Wine growers with narrow, sloping plots need an over-row vineyard sprayer robot. It drives itself along the rows and sprays both faces of one row in a single pass. Spray that misses the leaves must be caught and used again, because drift reaches neighbours and streams. Much of the work is done at dawn near houses, so it must be quiet.

Rows stand 2.0 m apart, with foliage up to 0.5 m wide and shoots up to 2.0 m high. The row to be treated may lie on either side. Some rows edge a bank, where the ground beyond the vines drops 300 mm and cannot be driven on. The robot may run up to 150 mm off the middle of an alley. Growers repair it themselves with ordinary hand tools.

The maker is a farm-machinery firm with machining, pressing, welding, sawing and painting, and suppliers of castings, forgings, plastics, gears and electronics.

| Need | Target or limit |
|---|---|
| Yearly volume | 20 |
| Spray liquid carried | 150 litres |
| Spray pressure | 10 bar |
| Top speed | 6 km/h |
| Slope, any direction, loaded | 10° |
| Spraying time at 4 km/h, level ground | 2.5 h |
| Free width for the row, at its narrowest point | adjustable, from 900 mm or less to 1,050 mm or more |
| Height adjustment of the spraying parts | 250 mm |
| Width between the wheels' outer faces | 1,450 mm at most |
| Ground clearance | 130 mm |
| One wheel higher than the other three, all on the ground | 140 mm |
| Stopping distance from top speed, level | 1.0 m |
| Protective stop | PL d, ISO 13849-1 |
| Empty mass | 700 kg at most |
| Parked length, width, height | 2,600 × 1,900 × 2,800 mm at most |

The designer's answer:

**One alley, not two**

The bank rows settle the layout. A portal frame with wheels on both sides of the vines would be stable, but it has nowhere to put its far wheels. So all four wheels run in one alley, and only the spraying part reaches over the row.

To catch what misses the leaves I need a wall on each side of the row, joined overhead: a tunnel in two halves. It can't stand beside the carrier. Even closed, a half's shell reaches about 700 mm from the row line, and the body is 625 mm to each side of its middle. That makes 1,325 mm, where half an alley is 1,000. So the tunnel trails behind the body, and the inner half passes behind the tail.

The brief allows a reach of 850 mm, but the tyres reach 656 mm from the middle, and with 250 mm of foliage that makes 906. I take 960 mm to either side, which leaves 54 mm between tyres and leaves, and 85 at the body.

The price is overhang. The tunnel's middle lies 575 mm behind the rear axle, so its shell is 1.5 mm aluminium 5052. The batteries sit low between the axles, and the front bumper bar is solid steel, about 14 kg, to load the steered wheels. I estimate the empty centre of mass at 283 mm ahead of the rear axle and 840 mm high. It tips backward at atan(283/840) = 18.6°, and at about 16.5° with the mast up and full trays.

**Driving and steering**

A small engine would be too loud at dawn, so the robot runs on batteries. Spraying at 4 km/h takes about 0.9 kW for driving, 0.7 for the pump, 1.3 for two fans and 0.4 for electronics, valves and holding the brakes open. Two packs of 51.2 V and 100 Ah hold 10.2 kWh. At 90% use and 3.3 kW, they last about 2.8 hours. One pack would give half that.

My piece-by-piece estimate is 638 kg empty, against a design budget of 555. I use the larger figure, so about 800 kg loaded. On 10° with 8% rolling resistance, the tyres must push 1,360 + 620 = 1,980 N, or 455 Nm at a radius of 230 mm. That is 114 Nm a wheel if four share it. On a climb the front axle keeps only 9 to 14% of the weight, so I also check the rear pair alone: 228 Nm each. A 4.8 Nm motor through a 42:1 planetary reducer gives about 190 Nm steadily. I allow 350 at peak, since the reducer is rated for 250 and for 400 at peak. Long soft climbs therefore depend on some help from the front, and motor heat needs a test.

One drive module serves all four corners. The wheel shaft runs in its own tapered rollers, so the gears carry no wheel load. The tyre's middle lies only 7 mm beyond the outer bearing. Spring-applied 8 Nm brakes hold 8 × 42 / 0.23 = 1,460 N a tyre, so the rear pair alone holds the slope.

Skid steering would tear the alley and swing the trailing tunnel hard, so the front wheels steer. The front axle carries about 2,350 N with a full tank. On the level, turning on the spot needs at most 0.8 × 2,350 × 0.15 = 280 Nm. The 4 kN ball-screw actuator on a 120 mm arm gives 480 Nm straight ahead and about 400 at full lock. Facing down a 10° slope, the axle carries about 3,400 N and needs some 410 Nm, so there the last degrees of lock need rolling wheels. The axle is a welded S355 box that rocks ±8° on a 35 mm pin, so no springs are needed.

**Carrying the tunnel**

A single beam that reached 960 mm each way would be 2 × (960 + 120) = 2,160 mm long, too wide for the shed. I use a two-stage telescope. A 1,500 mm beam moves 480 mm, and two 3 mm wire ropes over its end sheaves move the carriage twice as far. A worm gear motor drives a 40 mm pinion on a rack: 70 Nm / 0.02 m = 3.5 kN at most. The rope sees half of that, and breaks at about 6.4 kN. With some 85 kg at full reach, the 100 × 50 × 5 beam is stressed to about 40 MPa.

The mast is two 60 mm square tubes sliding in 80 mm ones, all 3 mm S235. As sold, their bores can be more than a millimetre out, so a one-piece bush would jam or rattle. Instead, loose acetal pads sit on shims in the 7 mm gap, made up at assembly to 0.2 to 0.5 mm of play. With the mast up, the pads are still 818 mm apart. The estimated moments are 913 Nm sideways and 443 Nm backward. They stress the uprights to about 60 MPa and the pads to about 0.5 MPa. Lifting takes 164 kg × 9.81 = 1,610 N, plus friction of 2 × 0.25 × 1,356 / 0.818 = 830 N. That is 2,440 N of the actuator's 3,000. The halves open on the same kind of guide.

**Liquid, air and lines**

The tank is rotationally moulded HDPE. Sheet welded from plates would put seams where the liquid sloshes. Its floor falls 12° to a middle sump, so little is left behind on a slope, and the sloping floor centres itself on four saddles. The pump gives 20 l/min at up to 14 bar. On the way to the nozzles I estimate that this flow loses 0.6 bar in the hoses, 0.9 in their fittings, 0.1 to the lift and at most 1.0 in the valve block, so a pump rated for 10 bar would leave them only about 7.4. Each half has four nozzle valves, four air outlets and a fan. A jet pump empties each foot tray, driven by about 2 l/min of the spray flow, so no electric pump hangs at the foot.

Hoses and cables rise in a hanging loop inside the mast's cowl and cross to the carriage in an energy chain of R100. The 18 mm pressure hose needs 5 × 18 = 90 mm and gets 91 on its inside. Both hoses and the control cable have bays of their own; the two fan cores share one, parted by a shelf.

**Twenty a year**

At this volume I keep to laser-cut and folded sheet, sawn tube and welding. Hull and mast are S235; hood and covers are 5052. Thin sheet holds no thread, so it gets pressed-in nuts, and thin tubes mostly get welded pads. The boom is galvanised after welding. The bath warps it, so the faces for the rail blocks are milled afterwards. Motor and hub housings are turned from 6061 bar. The guides' bushes, the air outlets and the crown's electrical box are laser-sintered PA12. Motors, reducers, bearings, rails, actuators, pump, valves and electronics are bought.

The hull is welded and coated first. Axle, wheels, electrics, tank and mast sleeves follow, then the hood, mast, covers, boom, carriage and tunnel halves, and last the chain, the crown's electrical box and the lines. For service, the batteries slide out sideways, the power electronics come down on a belly plate with slack leads, and the hood's top comes off with the mast in place.

**Check against the brief**

- **Liquid and pressure:** volume met; the tank holds about 160 litres to the brim. Pressure met by calculation: 10 bar at the nozzles and 2.6 lost on the way make 12.6, and the pump is rated for 14; the pressure at the nozzles is to be tested.
- **Speed:** 70 rpm on a 460 mm tyre is 6.1 km/h, but the tyre's squash under load may use up that margin; to be tested. If it does, the motors' 2,940 rpm must go up or the 42:1 ratio down.
- **Driving itself:** not shown. Satellite receiver, laser scanner and camera are fitted, but whether they keep the tyres within the 54 mm beside the leaves has to be worked out and tested.
- **Slope:** stability (an estimated 16.5° backward, and 21° sideways with the tunnel out) and brakes meet 10° by calculation; sustained climbing and steering at a standstill are to be tested.
- **Spraying time:** about 2.8 h, to be tested.
- **Row width:** met. The feet are narrowest, at 779 to 1,199 mm; the nozzle tips leave 833 to 1,253. Shoots of 2.0 m pass under about 2.2 m with the mast up and the halves closed.
- **Height adjustment:** met, 300 mm.
- **Width over the wheels:** met, 1,312 mm.
- **Ground clearance:** 148 mm under the belly drain on unloaded tyres. That meets 130 only if they squash by less than 18 mm with a full tank, which has to be worked out from their load chart.
- **Uneven ground:** met. 1,140 × sin 8° = 159 mm.
- **Stopping:** 0.2 s of reaction and 3 m/s² give 0.81 m going forward; grip is to be tested. In reverse the ramp is only 0.5 m/s² and the brakes close after 0.6 s, so the controllers must hold reverse to 0.5 × 0.6 = 0.3 m/s.
- **PL d:** missed, since nothing stops the robot before a tunnel half reaches someone. The scanner is rated for it, and a two-channel relay drops two contactors in series; the whole chain is still to be assessed.
- **Mass:** estimated at 638 kg, to be weighed.
- **Parked size:** met, about 2,340 × 1,640 × 2,515 mm with the tunnel centred, closed and lowered.
- **Noise, recovered spray, repair with hand tools:** to be tested; the two fans run at 3,600 rpm.

The tunnel has no breakaway joint and relies on contact strips to stop the robot, which from top speed can push on for 0.81 m after touching someone. I don't accept that: before release, the robot must detect people in the way of each half, forward and in reverse, in time to stop short of them. It has to be worked out which sensors tell people from leaves and posts to PL d, where they sit on each half, and how their leads cross the energy chain. The model doesn't have this detection yet.

Some weak spots stay open. The chain's lower run stands up to 340 mm out of its trough on its own back stops; its maker must confirm that span with the hoses in it. At full lock with the axle on its stop, the tyres clear the battery pods by only about 10 mm. The tolerances of tyre, sheet and welding must be added up, and the pods' front walls moved back if they come to more. The door latches' knurl has only 0.06 mm of grip in its hole, less than a laser-cut hole can vary, so the holes must be reamed to size or the latches bonded in. The tank's flat top may warp, which its straps take up.

design.py (build123d, millimetres) builds the pieces and their assembly, and ends with product, the parts list, where each made piece names the folder of its shop programs. Its other words: bodies: what moves as one, the first standing still; joins: how the copies of a body hold; joints: a tree, each at 0 in the pose drawn; stops: copies that meet at the end of a range; loops: pins that close a linkage; couples: gears, screws, belts and cables; rolls: how it runs on the floor; cables: drawn only; order: each copy with the way it comes from, and how far; show: about six seconds of the product at work; along: threaded on before the wire is fixed; carries: the load of its use; yearly: how many are made in a year; spec: the ratings, loads, sizes and flows of such a product; drives: what moves each axis; tools: tool points with their payload. Part 1 of 6:

FILE: design.py
"""Over-row vineyard sprayer robot: a four-wheel electric carrier with a mast, a telescopic boom and a spray tunnel.

x to the right, y forward, z up; zero on the ground under the rear axle. The pieces of a weldment or a module share its
datum: the carrier's zero, the drive plate's inner face, the mast's, the boom's or the tunnel's middle line.
"""
import math
from contextlib import contextmanager
from functools import cache
from itertools import combinations

from build123d import *


# ---------------------------------------------------------------- carrier
TYRE_D, TYRE_W, TYRE_LUGS = 460, 172, 22
RIM_D, RIM_W, RIM_FLANGE_D = 203, 140, 260  # 5.50-8 rim
WHEEL_PCD, WHEEL_PILOT = 112, 66  # 5 x 112 wheel face
TRACK, WHEELBASE, AXLE_Z = 1140, 1000, TYRE_D / 2
HULL_X, HULL_T, SHEET_T, POD_T, FLOOR_T = 255, 3, 3, 2, 2
HULL_IN = HULL_X - HULL_T
HULL_REAR, HULL_FRONT, REAR_WALL_Y, BULKHEAD_Y = -215, 1240, -156, 770
FLOOR_Z, DECK_Z, DECK_T, WAIST_X = 160, 620, 2, 598
UNDER_DECK = DECK_Z - DECK_T
POD_X = WAIST_X - POD_T - SHEET_T
POD_Y, POD_Z, POD_TOP_Y = (265, 680), 185, (20, 920)
POD_KNEE_Z, PANEL_KNEE_Z = (340, 440), (337, 390)  # rear and front; the front tyre clears at full lock with the axle on its stop
POD_W, POD_MID = POD_X - HULL_X, (POD_X + HULL_X) / 2
BATTERY, BATTERY_AT = (300, 370, 330), (POD_MID, 472)
REAR_GUARD_Z, FRONT_GUARD_Z = 490, 560
APRON_TOP, APRON_KNEE, APRON_LOW = 410, 340, 245
LEDGE_X, LEDGE_Y, LEDGE, LEDGE_WALL, LEDGE_ACCESS, LEDGE_HOLE_XS = 615, -205, 35, 2, 12, (80, 560)
GROMMET_HOLE, LEAD_GROMMET_HOLE = 60, 22
BUMPER_L, BUMPER_Y, BUMPER_Z, BUMPER_BAR = 1310, 1310, 215, (35, 40)  # over both wheel tracks, 20 ahead of a tyre at full lock
GUARD_Y, GUARD_Z, GUARD_W = 1310, 405, 112  # the safety scanner hangs there, and scans 295 above the ground

# ---------------------------------------------------------------- front axle
PIVOT_Z, ROCK = 395, 8
KINGPIN_X, PIN_D, BUSH_D, BOSS_D, BOSS_L = 435, 35, 39, 55, 96
AXLE_W, AXLE_H, AXLE_T = 76, 78, 5
KNUCKLE_Z, KNUCKLE_T = 325, 12
STEER_ARM, ACKERMANN, STEER_LOCK = 120, 20, 35
EYE_Z, EYE_W, EYE_BORE, STEER_ANCHOR_X = 367, 21, 16, -150
PIVOT_PLATE_Y, PIVOT_PLATE_T, KEEPER_PCD = 50.3, 8, 54

# ---------------------------------------------------------------- wheel drive, z outward from the drive plate
DRIVE_X, DRIVE_PLATE_T, DRIVE_PLATE_W = 460, 10, 200
MOTOR_D, STATOR_D, SPIGOT_D = 160, 140, 80
MOTOR_SPIGOT, MOTOR_PCD = 60, 75
MOTOR_FACE, MOTOR_BACK, SHIELD_BACK, BRAKE_FACE, BRAKE_BACK, CAP_BACK = -75, -142, -151, -157, -181, -198
CAP_PCD, BRAKE_PCD, HUB_PCD = 150, 90, 125
WHEEL_RATIO = 42
INNER_CUP, OUTER_CUP, HUB_BACK, HUB_FACE, HUB_END = 60, 85, 119, 131, 163
ENCODER_D, ENCODER_HOLES = 52, [(-20, 0), (20, 0)]
GLAND_AT, GLAND_D, LEAD_HOLE_AT, LEAD_HOLE = (0, 42), 24, (0, 56), 10

# ---------------------------------------------------------------- hood, tank, boxes
COVER_T = 2
TAIL_Y, HOOD_Z, HOOD_TOP_X, HOOD_TOP_Y = -160, 1195, 288, 50
SHOULDER_X, SHOULDER_Z, BROW_Y, BROW_Z, NOSE_Y = 530, 1025, 905, 1145, 1130
FILLER_Y, FILLER_D, FILLER_BEAD_D, FILLER_Z = 255, 162, 172, 1215
TANK_X, TANK_Y, TANK_Z, TANK_R, TANK_TOP_R, TANK_WALL = 340, (80, 710), (DECK_Z, 1100), 50, 45, 6
TANK_MID, SUMP_H, FUNNEL_RUN, FUNNEL_SLOPE, OUTLET_H = sum(TANK_Y) / 2, 50, 265, 12, 28  # the floor falls to a sump in its middle
SADDLE_X, SADDLE_Y, SADDLE, SADDLE_PAD_T = 205, 270, (100, 70), 2  # from the tank's middle
TANK_STOP_Y, TANK_STOP_GAP, TANK_PAD_Z, TANK_PAD_T = 290, 22, 140, 10
STRAP_X, BEARER_YS, BEARER_W = 240, (TANK_MID - SADDLE_Y, TANK_MID + SADDLE_Y), 50
BOX_X, BOX_Y, BOX_Z = 240, (770, 1020), (643, 755)
PUMP_AT, VALVES_AT = (460, 120), (-460, 150)
SELECTOR_AT = (PUMP_AT[0], TANK_MID)
CANISTERS = {"Water canister": ((160, 180, 200), (-425, 790)), "Rinse canister": ((170, 300, 330), (440, 660))}  # size and place
VISOR_Z, SCANNER_Y, ANTENNA_Y = 1262, 1120, 1015

# ---------------------------------------------------------------- mast, about its middle line
MAST_Y, MAST_X, MAST_TOP, UPRIGHT_LOW = -118, 125, 2445, 1000
SLEEVE, UPRIGHT, TUBE_WALL, SLEEVE_TOP = 80, 60, 3, 2050
FOOT_T, WEEP_W, LIFT = 10, 12, (-100, 200)
LIFT_EYES = (1760, 2370)
COWL_X, COWL_Z, COWL_FRONT = (280, 242), (1200, 2075), (50, -45)
GUIDE_L, GUIDE_T, GUIDE_IN = 30, 5, 16  # a wear pad's length and thickness, and its middle from the tube's end
PEG_D, PEG_L, PEG_X, PEG_HOLE = 6, 6, 8, 6.2  # the two pegs of a slider
SHIM_T, SHIM_NECK, SHIM_EARS = 1.5, 10, (18, 3)
GUIDE_BUSH_L, GUIDE_BUSH_ROOM, GUIDE_FLANGE, WINDOW_PLAY, POCKET_FLOOR, PAD_T = 50, 1, 6, 0.3, 2.5, 5
GUIDE_SCREW_X, GUIDE_SCREW_IN, BAR_SCREW_X, COWL_BARS = 15, 40, 60, (1260, 1940)
LUG_GAP, LUG_T = 26, 6

# ---------------------------------------------------------------- boom, about the beam's middle line
BOOM_Y, BOOM_X, BOOM_LOW, BOOM_TOP, BOOM_CREST = -405, 770, 2350, 2445, 2475
BOOM_IN, BOOM_WEB_X, BOOM_WEB_T, BOOM_T, BOOM_ROOF_T = (-65, 89), 350, 8, 2, 1.5
LEVEL_Z, LEVEL_R, LEVEL_ANGLE = 2400, 300, 4
PEAK_X, PEAK_FOOT_X, PEAK_Z = 65, 300, 2545
BEAM_X, BEAM_W, BEAM_H, BEAM_WALL, BEAM_Z = 750, 100, 50, 5, 2375
SKIM = 0.5  # milled off each face that carries a rail or a block
BEAM_TOP, BEAM_LOW = BEAM_Z + BEAM_H / 2 - SKIM, BEAM_Z - BEAM_H / 2 + SKIM
SHIFT, SHIFT_END = 470, 480
RAIL_YS, BOOM_BLOCK_X, CARRIAGE_BLOCK_X, BLOCK_L, BLOCK_H = (-33, 33), 181, 81, 78, 30  # two size 20 profile rails to each stage
MODULE, PINION_TEETH, PINION_AT, RACK_TEETH = 2, 20, (70, 26), 164
SHEAVE_X, SHEAVE_D, ROPE_D, ROPE_Y = 655, 48, 3, 58  # 7 x 19 wire rope
LAMP_X, LAMP_Z = 735, 2425

# ---------------------------------------------------------------- tunnel, x outward from its middle
SKIN_T, BULKHEAD_T, TUNNEL_FRONT, TUNNEL_REAR, CHEEK_SEAM_Z = 1.5, 4, 145, -485, 1760
CROWN_X, ARCH_CENTRE, ARCH_R, CROWN_SLOPE, SIDE_LEAN = 245, (205, 1545), 685, 4, 4
KNEE_Z, KNEE_R, TOE = 835, 500, (686, 530)
LIP_X, LIP_Z, THROAT_X = 583, 628, 640
FAN_BOX_X, FAN_BOX_Z, FAN_X, FAN_BORE, FAN_PCD = (682, 966), 2080, 824, 252, 296
DUCT_NOSE_X, DUCT_NOSE_W, DUCT_WALL_X, DUCT_W = 655, 76, 740, 200
OUTLET_L, OUTLET_ZS = 185, [815 + 283 * k for k in range(4)]
PIPE, PIPE_AT, PIPE_Z, PIPE_PORT, PORT_BOSS_L = 25, (682, 88), (740, 1760), 8, 11
RAIL_X, RAIL_W, RAIL_H, RAIL_Z, RAIL_STRAP_X = 450, 100, 60, 2210, 178
SLIDE_W, SLIDE_H, SLIDE_WALL, SLIDE_R, SLIDE_END, OPENING = 80, 40, 5, 6, 200, (-190, 20)
ARM_W, ARM_TOP = 160, 2245
HANGER_X, HANGER_TOP = 110, 2311
OPEN_EYES, OPEN_Y, OPEN_Z = (90, 652), -22, 2280

S235, S355, C45, INOX = "mild steel S235", "structural steel S355", "steel C45", "stainless steel 304"
ALU_SHEET, ALU, ACETAL = "aluminium 5052-H32", "aluminium 6061-T6", "acetal (POM)"
BLUE, CREAM, GREY, DARK = "#1668b4 paint", "#e9e5d9 paint", "#a9adb3 paint", "#2c2f34 paint"
ZINC, BRUSHED, BRIGHT, BLACK = "zinc steel", "stainless steel", "aluminium", "black plastic"
SIDES = (-1, 1)
UP, DOWN, FORE, AFT = (0, 0, 1), (0, 0, -1), (0, 1, 0), (0, -1, 0)
CUT = Mode.SUBTRACT
PITCH = {3: 0.5, 4: 0.7, 5: 0.8, 6: 1, 8: 1.25, 10: 1.5, 12: 1.75, 16: 2}
CLEAR = {3: 3.4, 4: 4.5, 5: 5.5, 6: 6.6, 8: 9, 10: 11, 12: 13}
CLINCH_HOLE = {5: 6.4, 6: 8.7}
# Hoses: bore and outside
SUCTION_HOSE, RELIEF_HOSE, PRESSURE_HOSE, TRUNK_RETURN_HOSE, RETURN_HOSE, JET_HOSE = (25, 32), (19, 25), (13, 20), (10, 16), (10, 13), (6, 10)
TRUNK_PRESSURE_HOSE = 12, 18  # from the valve block through the energy chain to the crown
TAIL_L, TAIL_BORES = 24, {6: 3, 10: 7, 12: 8, 13: 9, 19: 14, 25: 18}  # by the bore of the hose
WIRE, PLUS, MOTOR_WIRE, HOSE = "black rubber", "#b3241c rubber", "#e06a14 rubber", "#1b86c4 rubber"


# ================================================================ sketches and features
def polar(r, angle, about=(0, 0)):
    return about[0] + r * math.cos(math.radians(angle)), about[1] + r * math.sin(math.radians(angle))


def ring(pcd, count, start=0):
    return [polar(pcd / 2, start + 360 * k / count) for k in range(count)]


def grid(xs, ys, about=(0, 0)):
    return [(about[0] + x, about[1] + y) for x in xs for y in ys]


def both(*sizes):
    return [side * size for size in sizes for side in SIDES]


def rect(x0, x1, y0, y1, r=0):
    return [(x0, y0, r), (x1, y0, r), (x1, y1, r), (x0, y1, r)]


def centred(w, h, r=0, at=(0, 0)):
    return rect(at[0] - w / 2, at[0] + w / 2, at[1] - h / 2, at[1] + h / 2, r)


def symmetric(right_half):
    return [*right_half, *[(-p[0], *p[1:]) for p in reversed(right_half) if p[0]]]


def outline(points):
    """A closed sketch through (u, v); a third number rounds that corner."""
    with BuildSketch() as sketch:
        Polygon(*[p[:2] for p in points], align=None)
        for u, v, r in (p for p in points if len(p) > 2 and p[2]):
            fillet(sketch.vertices().sort_by_distance((u, v, 0))[0], r)
    return sketch.sketch


def prism(axis, start, end, section, mode=Mode.ADD):
    """Extrudes a sketch or an outline along an axis. Its (u, v) are (y, z) for x, (x, z) for y and (x, y) for z."""
    low, high = sorted((start, end))
    plane = {"x": Plane.YZ.offset(low), "y": Plane.XZ.offset(-high), "z": Plane.XY.offset(low)}[axis]
    extrude(plane * (outline(section) if isinstance(section, list) else section), high - low, dir=plane.z_dir, mode=mode)


def rounds(axis, start, end, d, spots=((0, 0),), mode=Mode.ADD):
    with BuildSketch() as sketch, Locations(*spots):
        Circle(d / 2)
    prism(axis, start, end, sketch.sketch, mode)


def holes(axis, start, end, d, spots=((0, 0),)):
    rounds(axis, start, end, d, spots, CUT)


def slots(axis, start, end, length, width, spots=((0, 0),), angle=0, mode=CUT):
    with BuildSketch() as sketch, Locations(*spots):
        SlotOverall(length, width, rotation=angle)
    prism(axis, start, end, sketch.sketch, mode)


def pierce(seats, d, depth=6):
    """Holes square to slanted faces, one at each seat."""
    with Locations(*seats):
        Cylinder(d / 2, 2 * depth, mode=CUT)


def hexagon(across_flats):
    return ring(across_flats / math.cos(math.radians(30)), 6)


def box_tube(axis, start, end, w, h, wall, r=None):
    r = r or 2 * wall
    prism(axis, start, end, centred(w, h, r))
    prism(axis, start, end, centred(w - 2 * wall, h - 2 * wall, r - wall), CUT)


def chamfered(profile):
    """The (radius, z) corners of a profile given as (diameter, z); a third number chamfers that corner."""
    corners, points = [Vector(p[0] / 2, p[1]) for p in profile], []
    for k, (p, here) in enumerate(zip(profile, corners)):
        beside = corners[k - 1], corners[(k + 1) % len(corners)]
        points += [here + (other - here).normalized() * p[2] for other in beside] if len(p) > 2 else [here]
    return [(p.X, p.Y) for p in points]


def turned(profile, mode=Mode.ADD):
    revolve((Plane.XZ * outline(chamfered(profile))).faces(), Axis.Z, mode=mode)


def seat(point, normal=UP):
    """A place whose z points along the normal."""
    normal = Vector(normal).normalized()
    across = Vector(0, 1, 0) if abs(normal.X) > 0.9 else Vector(1, 0, 0)
    return Plane(point, across - normal * across.dot(normal), normal).location


def barbed(d):
    with BuildPart() as tail:
        turned([(0, -2), (d, -2), (d, 12), (d + 1, 12), (d, 17), (d + 1, 17), (d - 1, TAIL_L), (0, TAIL_L)])
    return tail.part


def spigot(at, hose, deep=0):
    """A tail with two barbs for that hose; its bore goes on so deep into the fitting."""
    add(at * barbed(hose[0]))
    pierce([at * Pos(0, 0, (TAIL_L - deep) / 2)], TAIL_BORES[hose[0]], (TAIL_L + deep) / 2)


def facet(a, b, c, outward):
    normal = (Vector(b) - Vector(a)).cross(Vector(c) - Vector(a))
    return Plane(a, z_dir=normal if normal.dot(Vector(outward)) > 0 else -normal)


def level(axis, value):
    normal = Vector(*[float(axis == name) for name in "xyz"])
    return Plane(normal * value, z_dir=normal)


def meet(*planes):
    """The point where three planes meet."""
    a, b, c = (p.z_dir for p in planes)
    u, v, w = (p.z_dir.dot(p.origin) for p in planes)
    return (b.cross(c) * u + c.cross(a) * v + a.cross(b) * w) / a.dot(b.cross(c))


def opposite(face):
    return [Vector(-p.X, p.Y, p.Z) for p in map(Vector, face)]


# ================================================================ sheet metal
def edges_of(face):
    return zip(face, face[1:] + face[:1])


def normal_of(face):
    return sum((a.cross(b) for a, b in edges_of(face)), Vector()).normalized()


def set_back(face, point, inward):
    """What is left of a flat face beyond the line where a bend begins."""
    kept = []
    for a, b in edges_of(face):
        u, v = (a - point).dot(inward), (b - point).dot(inward)
        if u >= 0:
            kept.append(a)
        if u * v < 0:
            kept.append(a + (b - a) * (u / (u - v)))
    return kept


def folded(faces, t, toward, radii=None):
    """One sheet laid on flat faces and bent wherever two share an edge. Its thickness lies on the side `toward` of the
    first face; each further face hangs on an earlier one, with an inside radius of 1.5 t or that given for it."""
    faces, bends = [[Vector(p) for p in face] for face in faces], []
    if normal_of(faces[0]).dot(Vector(toward)) < 0:
        faces[0].reverse()
    for i, k in sorted(combinations(range(len(faces)), 2), key=lambda pair: pair[1]):
        for a, b in edges_of(faces[i]):
            if a in faces[k] and b in faces[k]:
                if (a, b) in edges_of(faces[k]):
                    faces[k].reverse()
                bends.append((i, k, a, (b - a).normalized()))
    normals, zones, solids = [normal_of(face) for face in faces], [], []
    for i, k, point, along in bends:
        angle = math.atan2(normals[i].cross(normals[k]).dot(along), normals[i].dot(normals[k]))
        radius = (radii or {}).get(k, 1.5 * t) + t * (angle < 0)
        lines = {j: point + normals[j].cross(along * way) * radius * math.tan(abs(angle) / 2) for j, way in ((i, 1), (k, -1))}
        for j, start in lines.items():
            faces[j] = set_back(faces[j], start, (start - point).normalized())
        zones.append((i, lines, along, angle, radius))
    for i, lines, along, angle, radius in zones:
        ends = {j: sorted(((p - start).dot(along), n) for n, p in enumerate(faces[j]) if (p - start).cross(along).length < 1e-6)
                for j, start in lines.items()}
        first, last = max(e[0][0] for e in ends.values()), min(e[-1][0] for e in ends.values())
        for j, start in lines.items():
            for (_, n), reach in ((ends[j][0], first), (ends[j][-1], last)):
                if sum(j in other and (faces[j][n] - other[j]).cross(way).length < 1e-6 for _, other, way, *_ in zones) == 1:
                    faces[j][n] = start + along * reach
        a, b, up = lines[i] + along * first, lines[i] + along * last, normals[i]
        hinge = Axis(a - up * math.copysign(radius, angle), along * math.copysign(1, angle))
        solids.append(Solid.revolve(Face(Wire.make_polygon([a, b, b + up * t, a + up * t])), math.degrees(abs(angle)), hinge))
    add([*(Solid.extrude(Face(Wire.make_polygon(face)), up * t) for face, up in zip(faces, normals)), *solids])


def bent(axis, start, end, section, t, toward):
    """A sheet of one section (u, v) along an axis; a third number is the inside radius at that corner."""
    at = {"x": lambda w, p: (w, p[0], p[1]), "y": lambda w, p: (p[0], w, p[1]), "z": lambda w, p: (p[0], p[1], w)}[axis]
    faces = [[at(start, a), at(end, a), at(end, b), at(start, b)] for a, b in zip(section, section[1:])]
    folded(faces, t, toward, {k: p[2] for k, p in enumerate(section) if len(p) > 2})


def flange(a, b, out, taper):
    """A face on the edge a-b that reaches `out`, its free corners drawn in by the taper."""
    a, b, out = Vector(a), Vector(b), Vector(out)
    along = (b - a).normalized() * taper
    return [a, b, b + out - along, a + out + along]


# ================================================================ list of pieces
PIECES, MAKERS = {}, {}


def listed(entry):
    def register(maker):
        folder = maker.__name__.removeprefix("make_")
        name = folder.replace("_", " ").capitalize()
        PIECES[name], MAKERS[name] = entry if "bought" in entry else {"folder": folder, **entry}, cache(maker)
        return MAKERS[name]
    return register


def made(material, finish, **more):
    return listed({"material": material, "finish": finish, **more})


def bought(what, finish, grams=None, **more):
    return listed({"bought": what, "finish": finish, **({"grams": grams} if grams else {}), **more})


def thread(d, start, end, male=False, pitch=None):
    return {"male": male, "d": d, "pitch": pitch or PITCH[d], "from": list(start), "to": list(end)}


def tapped(d, spots, z0, z1):
    return [thread(d, (*p, z0), (*p, z1)) for p in spots]


# ================================================================ standard parts
# Every machine screw without a lock nut goes in with thread locker, which also seals its hole.
HEADS = {"ISO4762": {3: (5.5, 3), 4: (7, 4), 5: (8.5, 5), 6: (10, 6), 8: (13, 8)},
         "ISO7380": {4: (7.6, 2.2), 5: (9.5, 2.75), 6: (10.5, 3.3)},
         "ISO4017": {8: (13, 5.3), 10: (16, 6.4), 12: (18, 7.5)},
         "TAPPING": {2.9: (5.5, 2.4)}}
SCREW_NAMES = {"ISO4762": "Cap screw M", "ISO7380": "Button screw M", "ISO4017": "Bolt M", "TAPPING": "Tapping screw "}
CAP, BUTTON, BOLT, TAPPING = HEADS
NUTS = {6: (10, 5.2, 7), 8: (13, 6.8, 9.2), 12: (18, 10.8, 14.4), 20: (30, 18, 24)}
BACK_NUTS = {16: 22, 20: 24}
WASHERS = {6: (6.4, 12, 1.6), 12: (13, 24, 2.5)}
HUB_WASHER = (21, 50, 6)


def standard(name, maker, what, **more):
    if name not in PIECES:
        PIECES[name], MAKERS[name] = {"bought": what, **more}, cache(maker)
    return name


def make_screw(norm, d, length):
    across, high = HEADS[norm][d]
    with BuildPart() as part:
        rounds("z", -length, 0, d)
        if norm == BOLT:
            prism("z", 0, high, hexagon(across))
        else:
            turned([(0, 0), (across, 0), (across, high, 0.1 * d if norm == CAP else 0.6 * high), (0, high)])
            prism("z", 0.45 * high, high, hexagon(0.6 * d if norm != CAP else 0.8 * d), CUT)
    return part.part


def screw(norm, d, length):
    size = f"{d}x{length}"
    return standard(SCREW_NAMES[norm] + size, lambda: make_screw(norm, d, length), f"{norm} {'M' * (norm != TAPPING)}{size}", finish=BRUSHED)


def make_nut(d):
    across, body, high = NUTS[d]
    with BuildPart() as part:
        prism("z", 0, body, hexagon(across))
        rounds("z", body, high, 0.87 * across)
        holes("z", 0, high, d)
    return part.part


def nut(d, fine=""):
    return standard(f"Lock nut M{d}", lambda: make_nut(d), f"ISO10511 M{d}{fine}", finish=BRUSHED if d < 20 else "brass")


def make_ring(bore, outside, width):
    with BuildPart() as part:
        rounds("z", 0, width, outside)
        holes("z", 0, width, bore)
    return part.part


def washer(d):
    return standard(f"Washer M{d}", lambda: make_ring(*WASHERS[d]), f"ISO7089 M{d}", finish=BRUSHED)


def make_clinch_nut(d):
    across, high = {5: (8.7, 2), 6: (11, 4)}[d]
    with BuildPart() as part:
        turned([(d, -0.9), (CLINCH_HOLE[d], -0.9), (CLINCH_HOLE[d], 0), (across, 0), (across, high), (d, high)])
    return part.part


def clinch_nut(d):
    return standard(f"Clinch nut M{d}", lambda: make_clinch_nut(d), f"CLINCH M{d}")


# DIN 6885 A keys: width, height, length, radius of the keyway's floor, z of the middle
SUN_KEY, BRAKE_KEY, CARRIER_KEY, HUB_KEY = (6, 6, 18, 6, -63), (5, 5, 14, 4, -166), (8, 7, 40, 10, -23), (10, 8, 40, 12.5, 140.5)
KEY_GRIP = 0.03  # P9 keyways
HUB_KEYWAY, PINION_KEYWAY = (10, 20.8), (6, 11.8)  # DIN 6885 hub keyways: width, radius of the floor


def hub_keyway(size, start, end, sides=(1,)):
    for side in sides:
        prism("z", start, end, rect(*sorted((0, side * size[1])), *both(size[0] / 2)), CUT)


def keyway(size, sides=(1,)):
    w, h, length, floor, z = size
    for side in sides:
        slots("x", side * floor, side * (floor + h), length, w - KEY_GRIP, [(0, z)], 90)


def make_key(w, h, length):
    with BuildPart() as part:
        slots("z", 0, h, length, w, angle=90, mode=Mode.ADD)
    return part.part


def key(size):
    w, h, length = size[:3]
    return standard(f"Key {w}x{h}x{length}", lambda: make_key(w, h, length), f"parallel key DIN 6885 A {w} x {h} x {length}", finish="steel", material=C45)


BALL_BEARINGS = {6202: (15, 21.4, 35, 11), 6004: (20, 27, 42, 12)}
ROLLER_BEARINGS = {30206: (30, 62, 17.25), 30207: (35, 72, 18.25)}


def ball_bearing(number):
    bore, race, outside, width = BALL_BEARINGS[number]
    return [standard(f"Bearing {number} {name}", lambda sizes=sizes: make_ring(*sizes, width), f"BEARING {number}")
            for name, sizes in (("outer", (race + 0.2, outside)), ("inner", (bore, race)))]


def make_roller_ring(bore, outside, width, cup):
    small, large = outside - 13, outside - 5
    with BuildPart() as part:
        turned([(small, 0), (outside, 0, 1), (outside, width - 3), (large, width - 3)] if cup else
               [(bore, 1), (small - 6, 1), (small + 0.9, (width - 3) / 8), (large - 0.1, width - 3), (bore + 16, width - 1), (bore + 14, width), (bore, width, 1)])
    return part.part


def roller_bearing(number):
    sizes = ROLLER_BEARINGS[number]
    what = f"tapered roller bearing {number}, {' x '.join(map(str, sizes))}"
    return [standard(f"Bearing {number} {name}", lambda name=name: make_roller_ring(*sizes, name == "cup"), what, finish="steel", material="bearing steel 100Cr6")
            for name in ("cup", "cone")]


GROMMET_BORES = {GROMMET_HOLE: 50, LEAD_GROMMET_HOLE: 16}


def make_grommet(t, hole, leads=()):
    """With leads, each a diameter and a place, it is closed by a membrane that grips them."""
    bore = GROMMET_BORES[hole]
    with BuildPart() as part:
        turned([(bore, -t - 2), (hole, -t - 2), (hole + 3, -t), (hole, -t), (hole, 0), (hole + 8, 0), (hole + 8, 3, 1), (bore, 3, 1)])
        if leads:
            rounds("z", -t - 2, 1 - t, bore)
        for d, at in leads:
            holes("z", -t - 2, 1 - t, d, [at])
    return part.part


def grommet(t, hole):
    return standard(f"Grommet {hole}x{t}", lambda: make_grommet(t, hole), f"cable grommet {GROMMET_BORES[hole]} x {hole} x {t}", finish="black rubber", material="rubber EPDM")


def leads_through(at):
    """Diameter and place of each cable that passes the grommet hole there."""
    plane, leads = Plane(at), []
    for cable in CABLES:
        points = [plane.to_local_coords(Vector(point)) for _, point, _ in cable["through"]]
        crossings = [a + (b - a) * (a.Z / (a.Z - b.Z)) for a, b in zip(points, points[1:]) if a.Z * b.Z < 0]
        leads += [(cable["d"], (p.X, p.Y)) for p in crossings if p.length < GROMMET_HOLE / 2]
    return leads


def cable_seal(name, t, leads):
    return standard(f"{name} seal", lambda: make_grommet(t, GROMMET_HOLE, leads()), f"membrane cable grommet {GROMMET_HOLE} x {t}, IP66, pierced for the {name.lower()} leads",
                    finish="black rubber", material="rubber EPDM")


def make_hose_end(hose):
    """The length of a hose that lies on its tail; the rest of it stands under "cables"."""
    with BuildPart() as part:
        rounds("z", 1, TAIL_L, hose[1])
        holes("z", 1, TAIL_L, hose[0])
    return part.part


def hose_end(hose):
    bore, outside = hose
    pressed = hose in (PRESSURE_HOSE, TRUNK_PRESSURE_HOSE, JET_HOSE, RELIEF_HOSE)
    flexed = f", rated for steady flexing at a radius of {5 * outside}" * (hose in (TRUNK_PRESSURE_HOSE, TRUNK_RETURN_HOSE))
    return standard(f"Hose end {bore}x{outside}", lambda: make_hose_end(hose), f"reinforced spray hose {bore} x {outside}, {20 if pressed else 5} bar{flexed}",
                    finish=HOSE if pressed else WIRE, material="rubber NBR")


def make_hose_clip(hose):
    with BuildPart() as part:
        shut = hose[1] - 0.4
        rounds("z", 3, 10, shut + 1.2)
        prism("z", 3, 10, rect(-4, 4, 0, shut / 2 + 3.5, 1))
        holes("z", 3, 10, shut)
        prism("z", 3, 10, rect(-3.2, 3.2, shut / 2 + 0.9, shut / 2 + 2.7), CUT)
    return part.part


def hose_clip(hose):
    return standard(f"Hose clip {hose[1]}", lambda: make_hose_clip(hose), f"stepless ear hose clip {hose[1]}, band 7 x 0.6", finish=BRUSHED, material=INOX)


def make_o_ring(bore):
    with BuildPart() as part:
        Torus(bore / 2 - 0.6, 1)
    return part.part


def o_ring(size, bore):
    return standard(f"O ring {size}", lambda: make_o_ring(bore), f"ORING {size}x2", material="rubber NBR")


@bought("star knob 32 with stud M6 x 12", BLACK, 18, threads=[thread(6, (0, 0, 0), (0, 0, -12), True)])
def make_cowl_knob():
    with BuildPart() as part:
        turned([(0, -12), (6, -12), (6, 0), (16, 0), (16, 8), (36, 10), (36, 20, 2), (0, 20)])
        holes("z", 8, 20, 10, ring(40, 6))
    return part.part


@bought("encoder magnet 6 x 3, NdFeB, magnetised across its diameter", "nickel", 0.6)
def make_sensor_magnet():
    with BuildPart() as part:
        rounds("z", 0, 3, 6)
    return part.part


@bought("ISO4026 M5x6", "blackened steel")
def make_set_screw():
    with BuildPart() as part:
        rounds("z", -6, 0, 5)
        prism("z", -2.3, 0, hexagon(2.5), CUT)
    return part.part


@bought("cable gland M20 x 1.5, IP68, for 7 to 13 mm", BLACK, 12, threads=[thread(20, (0, 0, 0), (0, 0, -7), True, 1.5)])
def make_motor_gland():
    with BuildPart() as part:
        turned([(12, -7), (20, -7), (20, 8), (GLAND_D, 8), (GLAND_D, 24, 4), (12, 24)])
        prism("z", 0, 5, hexagon(GLAND_D))
        holes("z", 0, 5, 12)
    return part.part


# ================================================================ hull: one MAG weldment, powder coated
POD_SECTION = [(POD_TOP_Y[0], UNDER_DECK), (POD_Y[0], POD_KNEE_Z[0]), (POD_Y[0], POD_Z), (POD_Y[1], POD_Z), (POD_Y[1], POD_KNEE_Z[1]), (POD_TOP_Y[1], UNDER_DECK)]
ROCK_STOP_Z = PIVOT_Z + AXLE_H / 2 / math.cos(math.radians(ROCK)) + HULL_X * math.tan(math.radians(ROCK))
MAST_BOLTS = grid(both(212), (-130, -80, -30, 20))
BATTERY_FEET = grid(both(120), both(150))
BELLY, BELLY_AT, BELLY_RIM = (400, 534), (0, 395), 40  # the power plate closes the belly from below
POWER_PLATE_SCREWS = grid(both(222), (-245, 0, 245), BELLY_AT) + grid([0], both(289), BELLY_AT)
SIDE_PANEL_SCREWS = grid((POD_Y[0] + 10, POD_Y[1] - 10), (200, 320))
STRAP_SCREWS = grid(both(STRAP_X), (TANK_Y[0] - 18, TANK_Y[1] + 18))
BOX_MOUNTS = grid(both(215), (795, 885))
PUMP_FEET, SELECTOR_FEET = grid(both(68), both(60)), grid(both(44), [36])
CANISTER_SCREWS = [p for size, at in CANISTERS.values() for p in grid([0], both(size[1] / 2 + 10), at)]
LEDGE_SCREWS = [(x, LEDGE_Y) for x in both(200, 540)]
REAR_PANEL_SCREWS = grid(both(215), (475, 590))
POD_DOOR_SCREWS = [(215, 565), (300, 445), (645, 445), (765, 565)]
SKIRT_Z = 603
DOOR_SKIRT_SCREWS, DOOR_LATCHES = grid((70, 470, 850), [SKIRT_Z]), grid((130, 790), [SKIRT_Z])
LATCH_HOLE, LATCH_SLOT, LATCH_TURN = 22.5, (26, 13), 90
DRIVE_COVER_SCREWS = [(x, -122) for x in both(55)]
AXLE_BOX_Z = 190
TOW_BOLTS, TOW_EYE_T = [(x, 215) for x in both(50)], 8
FUSE_Y, FUSE_Z = -45, 532
PANEL_UNITS = {"Main switch": 20, "Charging inlet": 85, "Release socket": 150}  # x on the rear panel
# Contact strips: length, depth, and the places of their screws
STRIPS = {"Rear bumper": (490, 100, both(200)), "Front bumper": (BUMPER_L, 100, both(200, 600)), "Cheek bumper": (950, 55, [0, *both(430)])}
REAR_EDGE_Z, EDGE_LEAD_X, EDGE_LEAD_HOLE, STRIP_RAIL_T = 180, 150, 8, 5
GUARD_LEAD_AT = (100, GUARD_Z - 20)
REAR_WALL_SCREWS, FRONT_WALL_SCREWS = grid(STRIPS["Rear bumper"][2], [REAR_EDGE_Z]) + REAR_PANEL_SCREWS, grid(both(50), (GUARD_Z + 27, GUARD_Z + 62))
MAST_GROMMET, TRUNK_Z, MOTOR_LEAD_X, MOTOR_LEAD_Z = (0, -20), 540, 75, AXLE_Z + GLAND_AT[1]
LAMP_LEAD_AT = (-128, 340)
BULKHEAD_GROMMETS = grid(both(MOTOR_LEAD_X), [MOTOR_LEAD_Z]) + [(0, TRUNK_Z)]
APRON_SLOPE = facet((0, REAR_WALL_Y, APRON_TOP), (1, REAR_WALL_Y, APRON_TOP), (0, HULL_REAR, APRON_KNEE), AFT)
APRON_SCREWS = [seat(meet(APRON_SLOPE.offset(HULL_T + COVER_T), level("x", x), level("z", 374)), APRON_SLOPE.z_dir) for x in both(190)]


def pod_wall_y(end, z):
    """Where the rear (0) or front (1) wall of a pod passes the height z."""
    return POD_Y[end] + (POD_TOP_Y[end] - POD_Y[end]) * (z - POD_KNEE_Z[end]) / (UNDER_DECK - POD_KNEE_Z[end])


@made(S235, BLUE)
def make_hull_side():
    with BuildPart() as part:
        prism("x", 0, HULL_T, [(HULL_REAR, FLOOR_Z, 8), (790, FLOOR_Z, 8), (790, ROCK_STOP_Z, 30), (1190, ROCK_STOP_Z, 30), (1190, 300, 8),
                               (HULL_FRONT, 300, 8), (HULL_FRONT, 520), (1170, UNDER_DECK), (REAR_WALL_Y, UNDER_DECK),
                               (REAR_WALL_Y, APRON_TOP), (HULL_REAR, APRON_TOP, 8)])
        prism("x", 0, HULL_T, rect(310, 635, 300, 580, 40), CUT)  # way to the battery
        holes("x", 0, HULL_T, GROMMET_HOLE, [(0, MOTOR_LEAD_Z)])  # way to the rear motor
        holes("x", 0, HULL_T, LEAD_GROMMET_HOLE, [LAMP_LEAD_AT])  # tail lamp lead
    return part.part


@made(S235, BLUE)
def make_hull_floor():
    with BuildPart() as part:
        bent("x", -HULL_IN, HULL_IN, [(REAR_WALL_Y, UNDER_DECK), (REAR_WALL_Y, FLOOR_Z), (BULKHEAD_Y, FLOOR_Z), (BULKHEAD_Y, UNDER_DECK)], FLOOR_T, FORE)
        rear_wall, floor = ("y", REAR_WALL_Y, REAR_WALL_Y + FLOOR_T), ("z", FLOOR_Z, FLOOR_Z + FLOOR_T)
        prism(*rear_wall, rect(-190, 190, 470, 595, 20), CUT)  # service window
        holes(*rear_wall, CLINCH_HOLE[5], REAR_WALL_SCREWS)
        holes(*rear_wall, EDGE_LEAD_HOLE, [(EDGE_LEAD_X, REAR_EDGE_Z)])
        holes("y", BULKHEAD_Y - FLOOR_T, BULKHEAD_Y, GROMMET_HOLE, BULKHEAD_GROMMETS)
        prism(*floor, centred(*BELLY, 8, BELLY_AT), CUT)
        holes(*floor, CLINCH_HOLE[6], POWER_PLATE_SCREWS)
    return part.part


def deck_screws():
    pump_screws = [(at[0] + x, at[1] + y) for at, feet in ((PUMP_AT, PUMP_FEET), (VALVES_AT, PUMP_FEET), (SELECTOR_AT, SELECTOR_FEET)) for x, y in feet]
    return STRAP_SCREWS + BOX_MOUNTS + LEDGE_SCREWS + HOOD_SCREWS + CANISTER_SCREWS + pump_screws


@made(S235, BLUE)
def make_deck():  # closed over the packs and the power plate, so that a leak runs off outside
    with BuildPart() as part:
        plate = "z", 0, DECK_T
        prism(*plate, symmetric([(WAIST_X, LEDGE_Y - 15, 10), (WAIST_X, 965, 20), (405, 1170, 20)]))
        prism(*plate, rect(-170, 170, 800, 915, 20), CUT)  # hand hole
        holes(*plate, CLEAR[12], MAST_BOLTS)
        holes(*plate, GROMMET_HOLE, [MAST_GROMMET])
        holes(*plate, CLINCH_HOLE[6], deck_screws())
    return part.part


def bearer(half_length):
    with BuildPart() as part:
        y = BEARER_W / 2
        bent("x", -half_length, half_length, [(-y, 0), (-y, -32), (y, -32), (y, 0)], FLOOR_T, FORE)
    return part.part


@made(S235, BLUE)
def make_deck_bearer():  # under the tank's saddles
    return bearer(HULL_IN)


@made(S235, BLUE)
def make_pod_bearer():  # under the tank stop
    return bearer(POD_W / 2)


@made(S235, BLUE)
def make_tank_stop():
    with BuildPart() as part:
        y = BEARER_W / 2
        bent("z", 0, TANK_PAD_Z + 15, [(36, -y), (0, -y), (0, y), (36, y)], SHEET_T, FORE)
        holes("x", 0, SHEET_T, CLINCH_HOLE[6], [(0, TANK_PAD_Z)])
    return part.part


def funnel_z(y):
    """The underside of the tank's floor, so far ahead of its middle."""
    return DECK_Z + SUMP_H + (TANK_MID + y + FUNNEL_RUN - TANK_Y[1]) * math.tan(math.radians(FUNNEL_SLOPE))


SADDLE_TOP = Pos(0, SADDLE_Y, funnel_z(SADDLE_Y)) * Rot(FUNNEL_SLOPE, 0, 0) * Pos(0, 0, -SADDLE_PAD_T)


@made(S235, BLUE)
def make_tank_saddle():  # the sloping floor centres itself on four of these, whatever the moulding's size
    with BuildPart() as part:
        (width, length), top = SADDLE, Plane(SADDLE_TOP)
        edges = [[meet(top, level("x", x), level("y", SADDLE_Y + y)) for y in both(length / 2)] for x in both(width / 2)]
        legs = [[a, b, (b.X, b.Y, DECK_Z), (a.X, a.Y, DECK_Z)] for a, b in edges]
        folded([edges[0] + edges[1][::-1], *legs], SHEET_T, DOWN)
    return part.part


DRIVE_COVER_X = POD_MID - DRIVE_COVER_SCREWS[1][0]


@made(S235, BLUE)
def make_pod():
    with BuildPart() as part:
        bent("x", -POD_W / 2, POD_W / 2, POD_SECTION, POD_T, AFT)
        holes("z", POD_Z - POD_T, POD_Z, CLEAR[8], [(x, BATTERY_AT[1] + y) for x, y in BATTERY_FEET])
        wall = facet((0, *POD_SECTION[0]), (1, *POD_SECTION[0]), (0, *POD_SECTION[1]), AFT)
        with BuildSketch(*[Plane((0, pod_wall_y(0, z), z), (1, 0, 0), wall.z_dir) for z in (525, 545, 565, 585)]):
            SlotOverall(240, 14)  # vents over the mudguard
        extrude(amount=POD_T, mode=CUT)
    return part.part


POD_SIDE = [(POD_Y[0] - 8, POD_Z - 10, 10), (POD_Y[1] + 8, POD_Z - 10, 10), (POD_Y[1] + 8, PANEL_KNEE_Z[1], 60), (POD_TOP_Y[1] + 10, UNDER_DECK),
            (POD_TOP_Y[0] - 10, UNDER_DECK), (POD_Y[0] - 8, PANEL_KNEE_Z[0], 60)]

@made(S235, BLUE)
def make_pod_frame():  # the pack slides out through it
    with BuildPart() as part:
        plate, (rear, front) = ("x", 0, SHEET_T), (POD_Y[0] + 19, POD_Y[1] - 19)
        prism(*plate, POD_SIDE)
        prism(*plate, [(rear, 0), (front, 0), (front, POD_KNEE_Z[1] + 10, 40), (845, 586, 8), (80, 586, 8), (rear, 355, 40)], CUT)
        holes(*plate, CLINCH_HOLE[5], SIDE_PANEL_SCREWS + DOOR_SKIRT_SCREWS)
        slots(*plate, *LATCH_SLOT, DOOR_LATCHES)
    return part.part


@made(ALU_SHEET, BLUE)
def make_side_panel():
    with BuildPart() as part:
        plate = "x", 0, POD_T
        prism(*plate, POD_SIDE)
        prism(*plate, [(245, 565, 10), (325, 460, 10), (635, 460, 10), (735, 565, 10)], CUT)  # to the pack's plugs and breaker
        holes(*plate, CLINCH_HOLE[5], POD_DOOR_SCREWS)
        holes(*plate, CLEAR[5], SIDE_PANEL_SCREWS + DOOR_SKIRT_SCREWS)
        slots(*plate, *LATCH_SLOT, DOOR_LATCHES)
    return part.part


@made(ALU_SHEET, BLUE)
def make_sill():
    with BuildPart() as part:
        ridge = [(26, y, 0) for y in both(190)]
        folded([[*ridge, (0, 160, 42), (0, -160, 42)], [*ridge, (0, 190, -20), (0, -190, -20)]], COVER_T, (1, 0, 0))
    return part.part


@made(S235, BLUE)
def make_rear_mudguard():
    with BuildPart() as part:
        bent("x", -POD_W / 2, POD_W / 2, [(pod_wall_y(0, REAR_GUARD_Z) - 2.7, REAR_GUARD_Z), (-153, REAR_GUARD_Z)], POD_T, DOWN)
        holes("z", REAR_GUARD_Z - POD_T, REAR_GUARD_Z, CLINCH_HOLE[6], [(x, DRIVE_COVER_SCREWS[0][1]) for x in (-110, 0, 110)])
    return part.part


@made(S235, BLUE)
def make_front_mudguard():
    with BuildPart() as part:
        bent("x", -POD_W / 2, POD_W / 2, [(pod_wall_y(1, FRONT_GUARD_Z) + 3.4, FRONT_GUARD_Z), (1120, FRONT_GUARD_Z), (1200, 518)], POD_T, DOWN)
    return part.part


@made(S235, DARK)
def make_ledge_gusset():
    with BuildPart() as part:
        prism("y", -SHEET_T / 2, SHEET_T / 2, [(0, APRON_TOP), (14, APRON_TOP), (32, 585, 70), (200, 598), (200, UNDER_DECK), (0, UNDER_DECK)])
    return part.part


@made(S235, BLUE)
def make_rear_apron():
    with BuildPart() as part:
        knee = [(x, HULL_REAR, APRON_KNEE) for x in both(215)]
        folded([[*knee, (238, REAR_WALL_Y, APRON_TOP), (-238, REAR_WALL_Y, APRON_TOP)],
                [*knee, (200, HULL_REAR, APRON_LOW), (-200, HULL_REAR, APRON_LOW)]], HULL_T, AFT)
        fillet(part.edges().filter_by(Axis.Y).group_by(Axis.Z)[0], 25)
        pierce(APRON_SCREWS, CLINCH_HOLE[6], 8)
    return part.part


@made(INOX, BRUSHED)
def make_apron_plate():
    with BuildPart() as part:
        prism("z", -COVER_T, 0, symmetric([(212, -33, 12), (234, 48, 4)]))
        holes("z", -COVER_T, 0, CLEAR[6], [(place.position.X, 0) for place in APRON_SCREWS])
    return part.part


@made(S235, BLUE)
def make_tow_block():
    with BuildPart() as part:
        prism("x", -75, 75, rect(HULL_REAR - HULL_T, REAR_WALL_Y, 200, 230))
        holes("y", HULL_REAR - HULL_T, HULL_REAR + 20, 12, TOW_BOLTS)
    return part.part


@made(S235, BLUE)
def make_tow_plate():
    with BuildPart() as part:
        prism("y", -8, 0, rect(-80, 80, 199, 250, 6))
        holes("y", -8, 0, CLEAR[12], TOW_BOLTS)
    return part.part


@made(S235, BLUE)
def make_tow_eye():  # for towing and lashing
    with BuildPart() as part:
        plate, eye = ("x", 0, TOW_EYE_T), (HULL_FRONT - 8, 585)
        prism(*plate, [(eye[0] - 26, 430, 5), (HULL_FRONT - 5, 430, 5), (eye[0] + 26, 540, 40), (eye[0] + 26, eye[1] + 26, 24), (eye[0] - 26, eye[1] + 26, 24)])
        holes(*plate, 26, [eye])
    return part.part


@made(S235, BLUE)
def make_fuse_panel():  # a hand's length behind the service window
    with BuildPart() as part:
        plate = "y", FUSE_Y, FUSE_Y + SHEET_T
        prism(*plate, rect(-HULL_IN, -36, FUSE_Z - 55, FUSE_Z + 55))
        holes(*plate, CLINCH_HOLE[5], unit_screws(FUSE_UNITS))
    return part.part


@made(S235, BLUE)
def make_front_apron():
    with BuildPart() as part:
        bent("x", -HULL_IN, HULL_IN, [(HULL_FRONT, 305), (HULL_FRONT, 520), (1170, UNDER_DECK)], FLOOR_T, AFT)
        wall = "y", HULL_FRONT - FLOOR_T, HULL_FRONT
        holes(*wall, 80, [(0, PIVOT_Z)])
        holes(*wall, CLINCH_HOLE[5], FRONT_WALL_SCREWS)
        holes(*wall, LEAD_GROMMET_HOLE, [GUARD_LEAD_AT])
    return part.part


@made(S235, BLUE)
def make_bumper_arm():
    with BuildPart() as part:
        low, high = (BUMPER_Z + z for z in both(BUMPER_BAR[1] / 2))
        prism("x", 0, LUG_T, [(HULL_FRONT - 43, 418, 5), (HULL_FRONT - 43, 285, 30), (BUMPER_Y - 45, low, 30), (BUMPER_Y, low), (BUMPER_Y, high),
                              (HULL_FRONT - 7, 320, 30), (HULL_FRONT - 7, 418, 5)])
    return part.part


@made(S235, BLUE)
def make_bumper_bar():  # solid: it carries the front bumper, and loads the steered axle against the tunnel's overhang
    with BuildPart() as part:
        deep, high = BUMPER_BAR
        face = BUMPER_Y + deep
        prism("y", BUMPER_Y, face, centred(BUMPER_L, high, at=(0, BUMPER_Z)))
        holes("y", face - 12, face, 5, grid(STRIPS["Front bumper"][2], [BUMPER_Z]))
        holes("y", BUMPER_Y, face, EDGE_LEAD_HOLE, [(EDGE_LEAD_X, BUMPER_Z)])
    return part.part


@made(S235, BLUE)
def make_scanner_bracket():  # also the safety scanner's roof
    with BuildPart() as part:
        bent("x", -65, 65, [(HULL_FRONT, GUARD_Z + 75), (HULL_FRONT, GUARD_Z), (GUARD_Y + 70, GUARD_Z)], SHEET_T, FORE)
        fillet(part.edges().filter_by(Axis.Z).group_by(Axis.Y)[-1], 25)
        holes("y", HULL_FRONT, HULL_FRONT + SHEET_T, CLEAR[5], FRONT_WALL_SCREWS)
        holes("z", GUARD_Z, GUARD_Z + SHEET_T, CLEAR[5], [(x, GUARD_Y) for x, _ in SENSOR_HOLES])
    return part.part


@made(S235, BLUE)
def make_pivot_plate():
    with BuildPart() as part:
        plate = "y", 0, PIVOT_PLATE_T
        prism(*plate, symmetric([(45, -45, 30), (HULL_IN, 140), (HULL_IN, UNDER_DECK - PIVOT_Z)]))
        prism(*plate, symmetric([(60, 70, 20), (190, 185, 15)]), CUT)
        holes(*plate, PIN_D + 0.2)
        holes(*plate, 6, ring(KEEPER_PCD, 4, 45))
    return part.part


@made(S235, BLUE)
def make_pivot_spacer():  # sets the axle's end play, and shares a knock between both pivot plates
    with BuildPart() as part:
        prism("z", 55, 55 + PIVOT_PLATE_T, centred(120, 2 * PIVOT_PLATE_Y))
    return part.part


@made(S235, BLUE)
def make_mast_pad():
    with BuildPart() as part:
        half_w = HULL_IN - MAST_BOLTS[-1][0]
        prism("z", -12, 0, rect(-half_w, half_w, REAR_WALL_Y + SHEET_T, 50, 3))
        holes("z", -12, 0, 12, [(0, y) for x, y in MAST_BOLTS if x > 0])
    return part.part


@made(S235, BLUE)
def make_axle_box():
    with BuildPart() as part:
        y = DRIVE_PLATE_W / 2 - 2
        bent("x", 0, DRIVE_X - HULL_X, [(-y, AXLE_BOX_Z), (-y, KNUCKLE_Z - 2), (y, KNUCKLE_Z - 2), (y, AXLE_BOX_Z)], HULL_T, FORE)
    return part.part


@made(S235, BLUE)
def make_cross_member():  # takes the thrust between the tops of the two axle boxes
    with BuildPart() as part:
        y, top = DRIVE_PLATE_W / 2 - 2, KNUCKLE_Z - 2
        bent("x", -HULL_IN, HULL_IN, [(-y, top - 32), (-y, top), (y, top), (y, top - 32)], HULL_T, FORE)
    return part.part


@made(S235, BLUE)
def make_cross_tie():  # takes the pull between their lower edges
    with BuildPart() as part:
        y = DRIVE_PLATE_W / 2 - 2
        prism("y", y - HULL_T, y, rect(-HULL_IN, HULL_IN, AXLE_BOX_Z, AXLE_BOX_Z + 55))
    return part.part


@made(S235, BLUE)
def make_drive_plate():
    with BuildPart() as part:
        plate = "z", 0, DRIVE_PLATE_T
        prism(*plate, symmetric([(DRIVE_PLATE_W / 2, -80, 40), (DRIVE_PLATE_W / 2, KNUCKLE_Z - AXLE_Z)]))
        holes(*plate, SPIGOT_D + 0.4)
        holes(*plate, CLEAR[8], ring(HUB_PCD, 6))
    return part.part


# ================================================================ covers
DRIVE_COVER_SECTION = [(-95, REAR_GUARD_Z - POD_T), (-160, REAR_GUARD_Z - POD_T), (-186, 420), (-215, 205), (-175, 165), (-100, 165)]
DRIVE_COVER_FACE = facet((0, *DRIVE_COVER_SECTION[2]), (1, *DRIVE_COVER_SECTION[2]), (0, *DRIVE_COVER_SECTION[3]), AFT)
TAIL_LAMP_SEAT = seat(meet(DRIVE_COVER_FACE, level("x", 0), level("z", 290)), DRIVE_COVER_FACE.z_dir)
TAIL_LAMP_INSET, TAIL_LAMP_SCREW_X = 20, 40


@made(ALU_SHEET, GREY)
def make_drive_cover():
    with BuildPart() as part:
        bent("x", -88, 88, DRIVE_COVER_SECTION, SHEET_T, DOWN)
        holes("z", REAR_GUARD_Z - POD_T - SHEET_T, REAR_GUARD_Z, CLEAR[6], DRIVE_COVER_SCREWS)
        holes("z", FLOOR_Z, POD_Z, 18, DRIVE_COVER_SCREWS)  # drains, and the driver's way to the screws
        pierce([TAIL_LAMP_SEAT * Pos(x, 0) for x in both(TAIL_LAMP_INSET, TAIL_LAMP_INSET + TAIL_LAMP_SCREW_X)], CLEAR[5])
    return part.part


@made(ALU_SHEET, CREAM)
def make_rear_panel():
    with BuildPart() as part:
        bent("x", -240, 240, [(REAR_WALL_Y, UNDER_DECK - 5), (REAR_WALL_Y, 448), (REAR_WALL_Y - 32, 448), (REAR_WALL_Y - 32, 432)], COVER_T, AFT)
        holes("y", REAR_WALL_Y - COVER_T, REAR_WALL_Y, CLEAR[5], REAR_PANEL_SCREWS)
        holes("y", REAR_WALL_Y - COVER_T, REAR_WALL_Y, STOP_HOLE, grid(PANEL_UNITS.values(), [FUSE_Z]))
    return part.part


@made(ALU_SHEET, CREAM)
def make_pod_door():
    with BuildPart() as part:
        prism("x", 0, SHEET_T, [(145, 586, 6), (278, 425, 25), (680, 425, 25), (825, 586, 6)])
        holes("x", 0, SHEET_T, CLEAR[5], POD_DOOR_SCREWS)
    return part.part


@made("aluminium 6063-T6", "aluminium")
def make_ledge_bar():
    with BuildPart() as part:
        box_tube("x", -LEDGE_X, LEDGE_X, LEDGE, LEDGE, LEDGE_WALL)
        holes("z", -LEDGE / 2, 0, CLEAR[6], [(x, 0) for x, _ in LEDGE_SCREWS])
        holes("z", 0, LEDGE / 2, LEDGE_ACCESS, [(x, 0) for x, _ in LEDGE_SCREWS])
        holes("y", -LEDGE / 2, 0, CLEAR[6], grid(both(*LEDGE_HOLE_XS), [0]))
    return part.part


# The hood's inner facets, and the corners of its right half
DOOR_PLANE = facet((WAIST_X, 0, DECK_Z + 5), (WAIST_X, 1, DECK_Z + 5), (SHOULDER_X, 0, SHOULDER_Z), (1, 0, 0))
FLANK, WAIST = DOOR_PLANE.offset(-3), level("z", DECK_Z)
ROOF = facet((0, TAIL_Y, HOOD_Z), (1, TAIL_Y, HOOD_Z), (0, BROW_Y, BROW_Z), UP)
NOSE = facet((0, NOSE_Y, DECK_Z), (1, NOSE_Y, DECK_Z), (0, BROW_Y, BROW_Z), FORE)
REAR_HIP, FRONT_HIP = (meet(FLANK, WAIST, level("y", y)) for y in POD_TOP_Y)
REAR_SHOULDER = meet(FLANK, level("z", SHOULDER_Z), level("y", 10))
TAIL_TOP, BROW = Vector(HOOD_TOP_X - 4, TAIL_Y, HOOD_Z), Vector(HOOD_TOP_X, BROW_Y, BROW_Z)
ROOF_REAR = meet(ROOF, level("x", HOOD_TOP_X), level("y", HOOD_TOP_Y))
EAVE = facet(REAR_SHOULDER, ROOF_REAR, BROW, UP)
FRONT_SHOULDER = meet(FLANK, EAVE, level("y", 760))
REAR_QUARTER, FRONT_QUARTER = facet(REAR_HIP, REAR_SHOULDER, TAIL_TOP, AFT), facet(FRONT_HIP, FRONT_SHOULDER, BROW, FORE)
TAIL_FOOT, NOSE_FOOT = meet(REAR_QUARTER, WAIST, level("y", TAIL_Y)), meet(FRONT_QUARTER, WAIST, NOSE)
HOOD_FEET = [(a, b, Vector(plane.z_dir.X, plane.z_dir.Y).normalized())
             for a, b, plane in ((TAIL_FOOT, REAR_HIP, REAR_QUARTER), (NOSE_FOOT, FRONT_HIP, FRONT_QUARTER))]
HOOD_SCREWS = [(side * p.X, p.Y) for a, b, out in HOOD_FEET for p in (a + (b - a) * share + out * 14 for share in (0.25, 0.75)) for side in SIDES]
CAMERA_SEAT = seat(meet(NOSE.offset(COVER_T), level("x", 0), level("z", 1020)), NOSE.z_dir)
CAMERA_SCREW_X, STOP_HOLE = 50, 22.5


def on_eave(side, point):
    return seat((side * point.X, point.Y, point.Z), (side * EAVE.z_dir.X, EAVE.z_dir.Y, EAVE.z_dir.Z))


DOOR_LAP, DOOR_OPEN = 38, 90
HINGE_YS, HINGE_L, HINGE_T, HINGE_PIN_Z = (170, 600), 50, 5, 8
HINGE_SCREWS = {"hood": grid(both(15), [20]), "door": grid(both(15), [-20])}


def hinge_seats(side):
    """On the door's flange, just beyond its upper edge: x along the hinge, y up the eave."""
    low, high = (meet(DOOR_PLANE, EAVE.offset(COVER_T), level("y", y)) for y in HINGE_YS)
    along = (high - low).normalized()
    shift = EAVE.z_dir.cross(along) * (DOOR_LAP + 1) + EAVE.z_dir * COVER_T
    *points, along, out = (Vector(side * p.X, p.Y, p.Z) for p in (low + shift, high + shift, along, EAVE.z_dir))
    return [Plane(point, along * side, out).location for point in points]


def hinge_screws(leaf, *sides):
    return [at * Pos(*p) for side in sides for at in hinge_seats(side) for p in HINGE_SCREWS[leaf]]


LAP_SCREWS = grid(both(70), [16])


def lap_seat(side):
    """On the seam between tail and eave: x along it, y onto the eave."""
    a, b, out = (Vector(side * p.X, p.Y, p.Z) for p in (ROOF_REAR, REAR_SHOULDER, EAVE.z_dir))
    return Plane((a + b) / 2, (b - a) * side, out).location


@made(ALU_SHEET, CREAM)
def make_hood_lap():  # the top is screwed to it, and comes off with the mast in place
    with BuildPart() as part:
        prism("z", -SHEET_T, 0, symmetric([(100, 0), (100, 30, 6)]))
        holes("z", -SHEET_T, 0, CLINCH_HOLE[5], LAP_SCREWS)
    return part.part


def hood_stop_seat(side):
    return on_eave(side, meet(EAVE.offset(COVER_T), level("x", 475), level("y", 745)))


@made(ALU_SHEET, CREAM)
def make_hood_top():
    with BuildPart() as part:
        eave = [ROOF_REAR, REAR_SHOULDER, FRONT_SHOULDER, BROW]
        folded([[ROOF_REAR, BROW, *opposite([BROW, ROOF_REAR])], eave, opposite(eave)], COVER_T, UP)
        pierce([seat(meet(ROOF, level("x", 0), level("y", FILLER_Y)), ROOF.z_dir)], FILLER_BEAD_D + 10)
        pierce(hinge_screws("hood", *SIDES) + VISOR_SCREWS, CLINCH_HOLE[5], 8)
        pierce(hinge_screws("door", *SIDES), 14)  # room for the doors' clinch nuts
        pierce([hood_stop_seat(side) for side in SIDES], STOP_HOLE)
        pierce([lap_seat(side) * Pos(*at) for side in SIDES for at in LAP_SCREWS], CLEAR[6])
    return part.part


@made(ALU_SHEET, CREAM)
def make_hood_tail():
    with BuildPart() as part:
        a, b, out = HOOD_FEET[0]
        wing = [[TAIL_FOOT, REAR_HIP, REAR_SHOULDER, TAIL_TOP], [REAR_SHOULDER, TAIL_TOP, ROOF_REAR], flange(a, b, out * 25, 30)]
        folded([[TAIL_FOOT, TAIL_TOP, *opposite([TAIL_TOP, TAIL_FOOT])], *wing, *map(opposite, wing)], COVER_T, AFT)
        holes("z", DECK_Z, DECK_Z + COVER_T, CLEAR[6], HOOD_SCREWS)
        holes("y", TAIL_Y - COVER_T, TAIL_Y, CLINCH_HOLE[5], TAIL_HATCH_SCREWS)
        prism("y", TAIL_Y - COVER_T, TAIL_Y, rect(-215, 215, 740, 1130, 20), CUT)  # to the hoses and bolts at the mast's foot
        slots("y", TAIL_Y - COVER_T, TAIL_Y, 3 * FOOT_T, WEEP_W + 4, grid(both(MAST_X), [DECK_Z]), 90)  # the mast's drains
    return part.part


TAIL_HATCH_X = 238
TAIL_HATCH_SCREWS = grid(both(TAIL_HATCH_X), (715, 790, 1090, 1150))
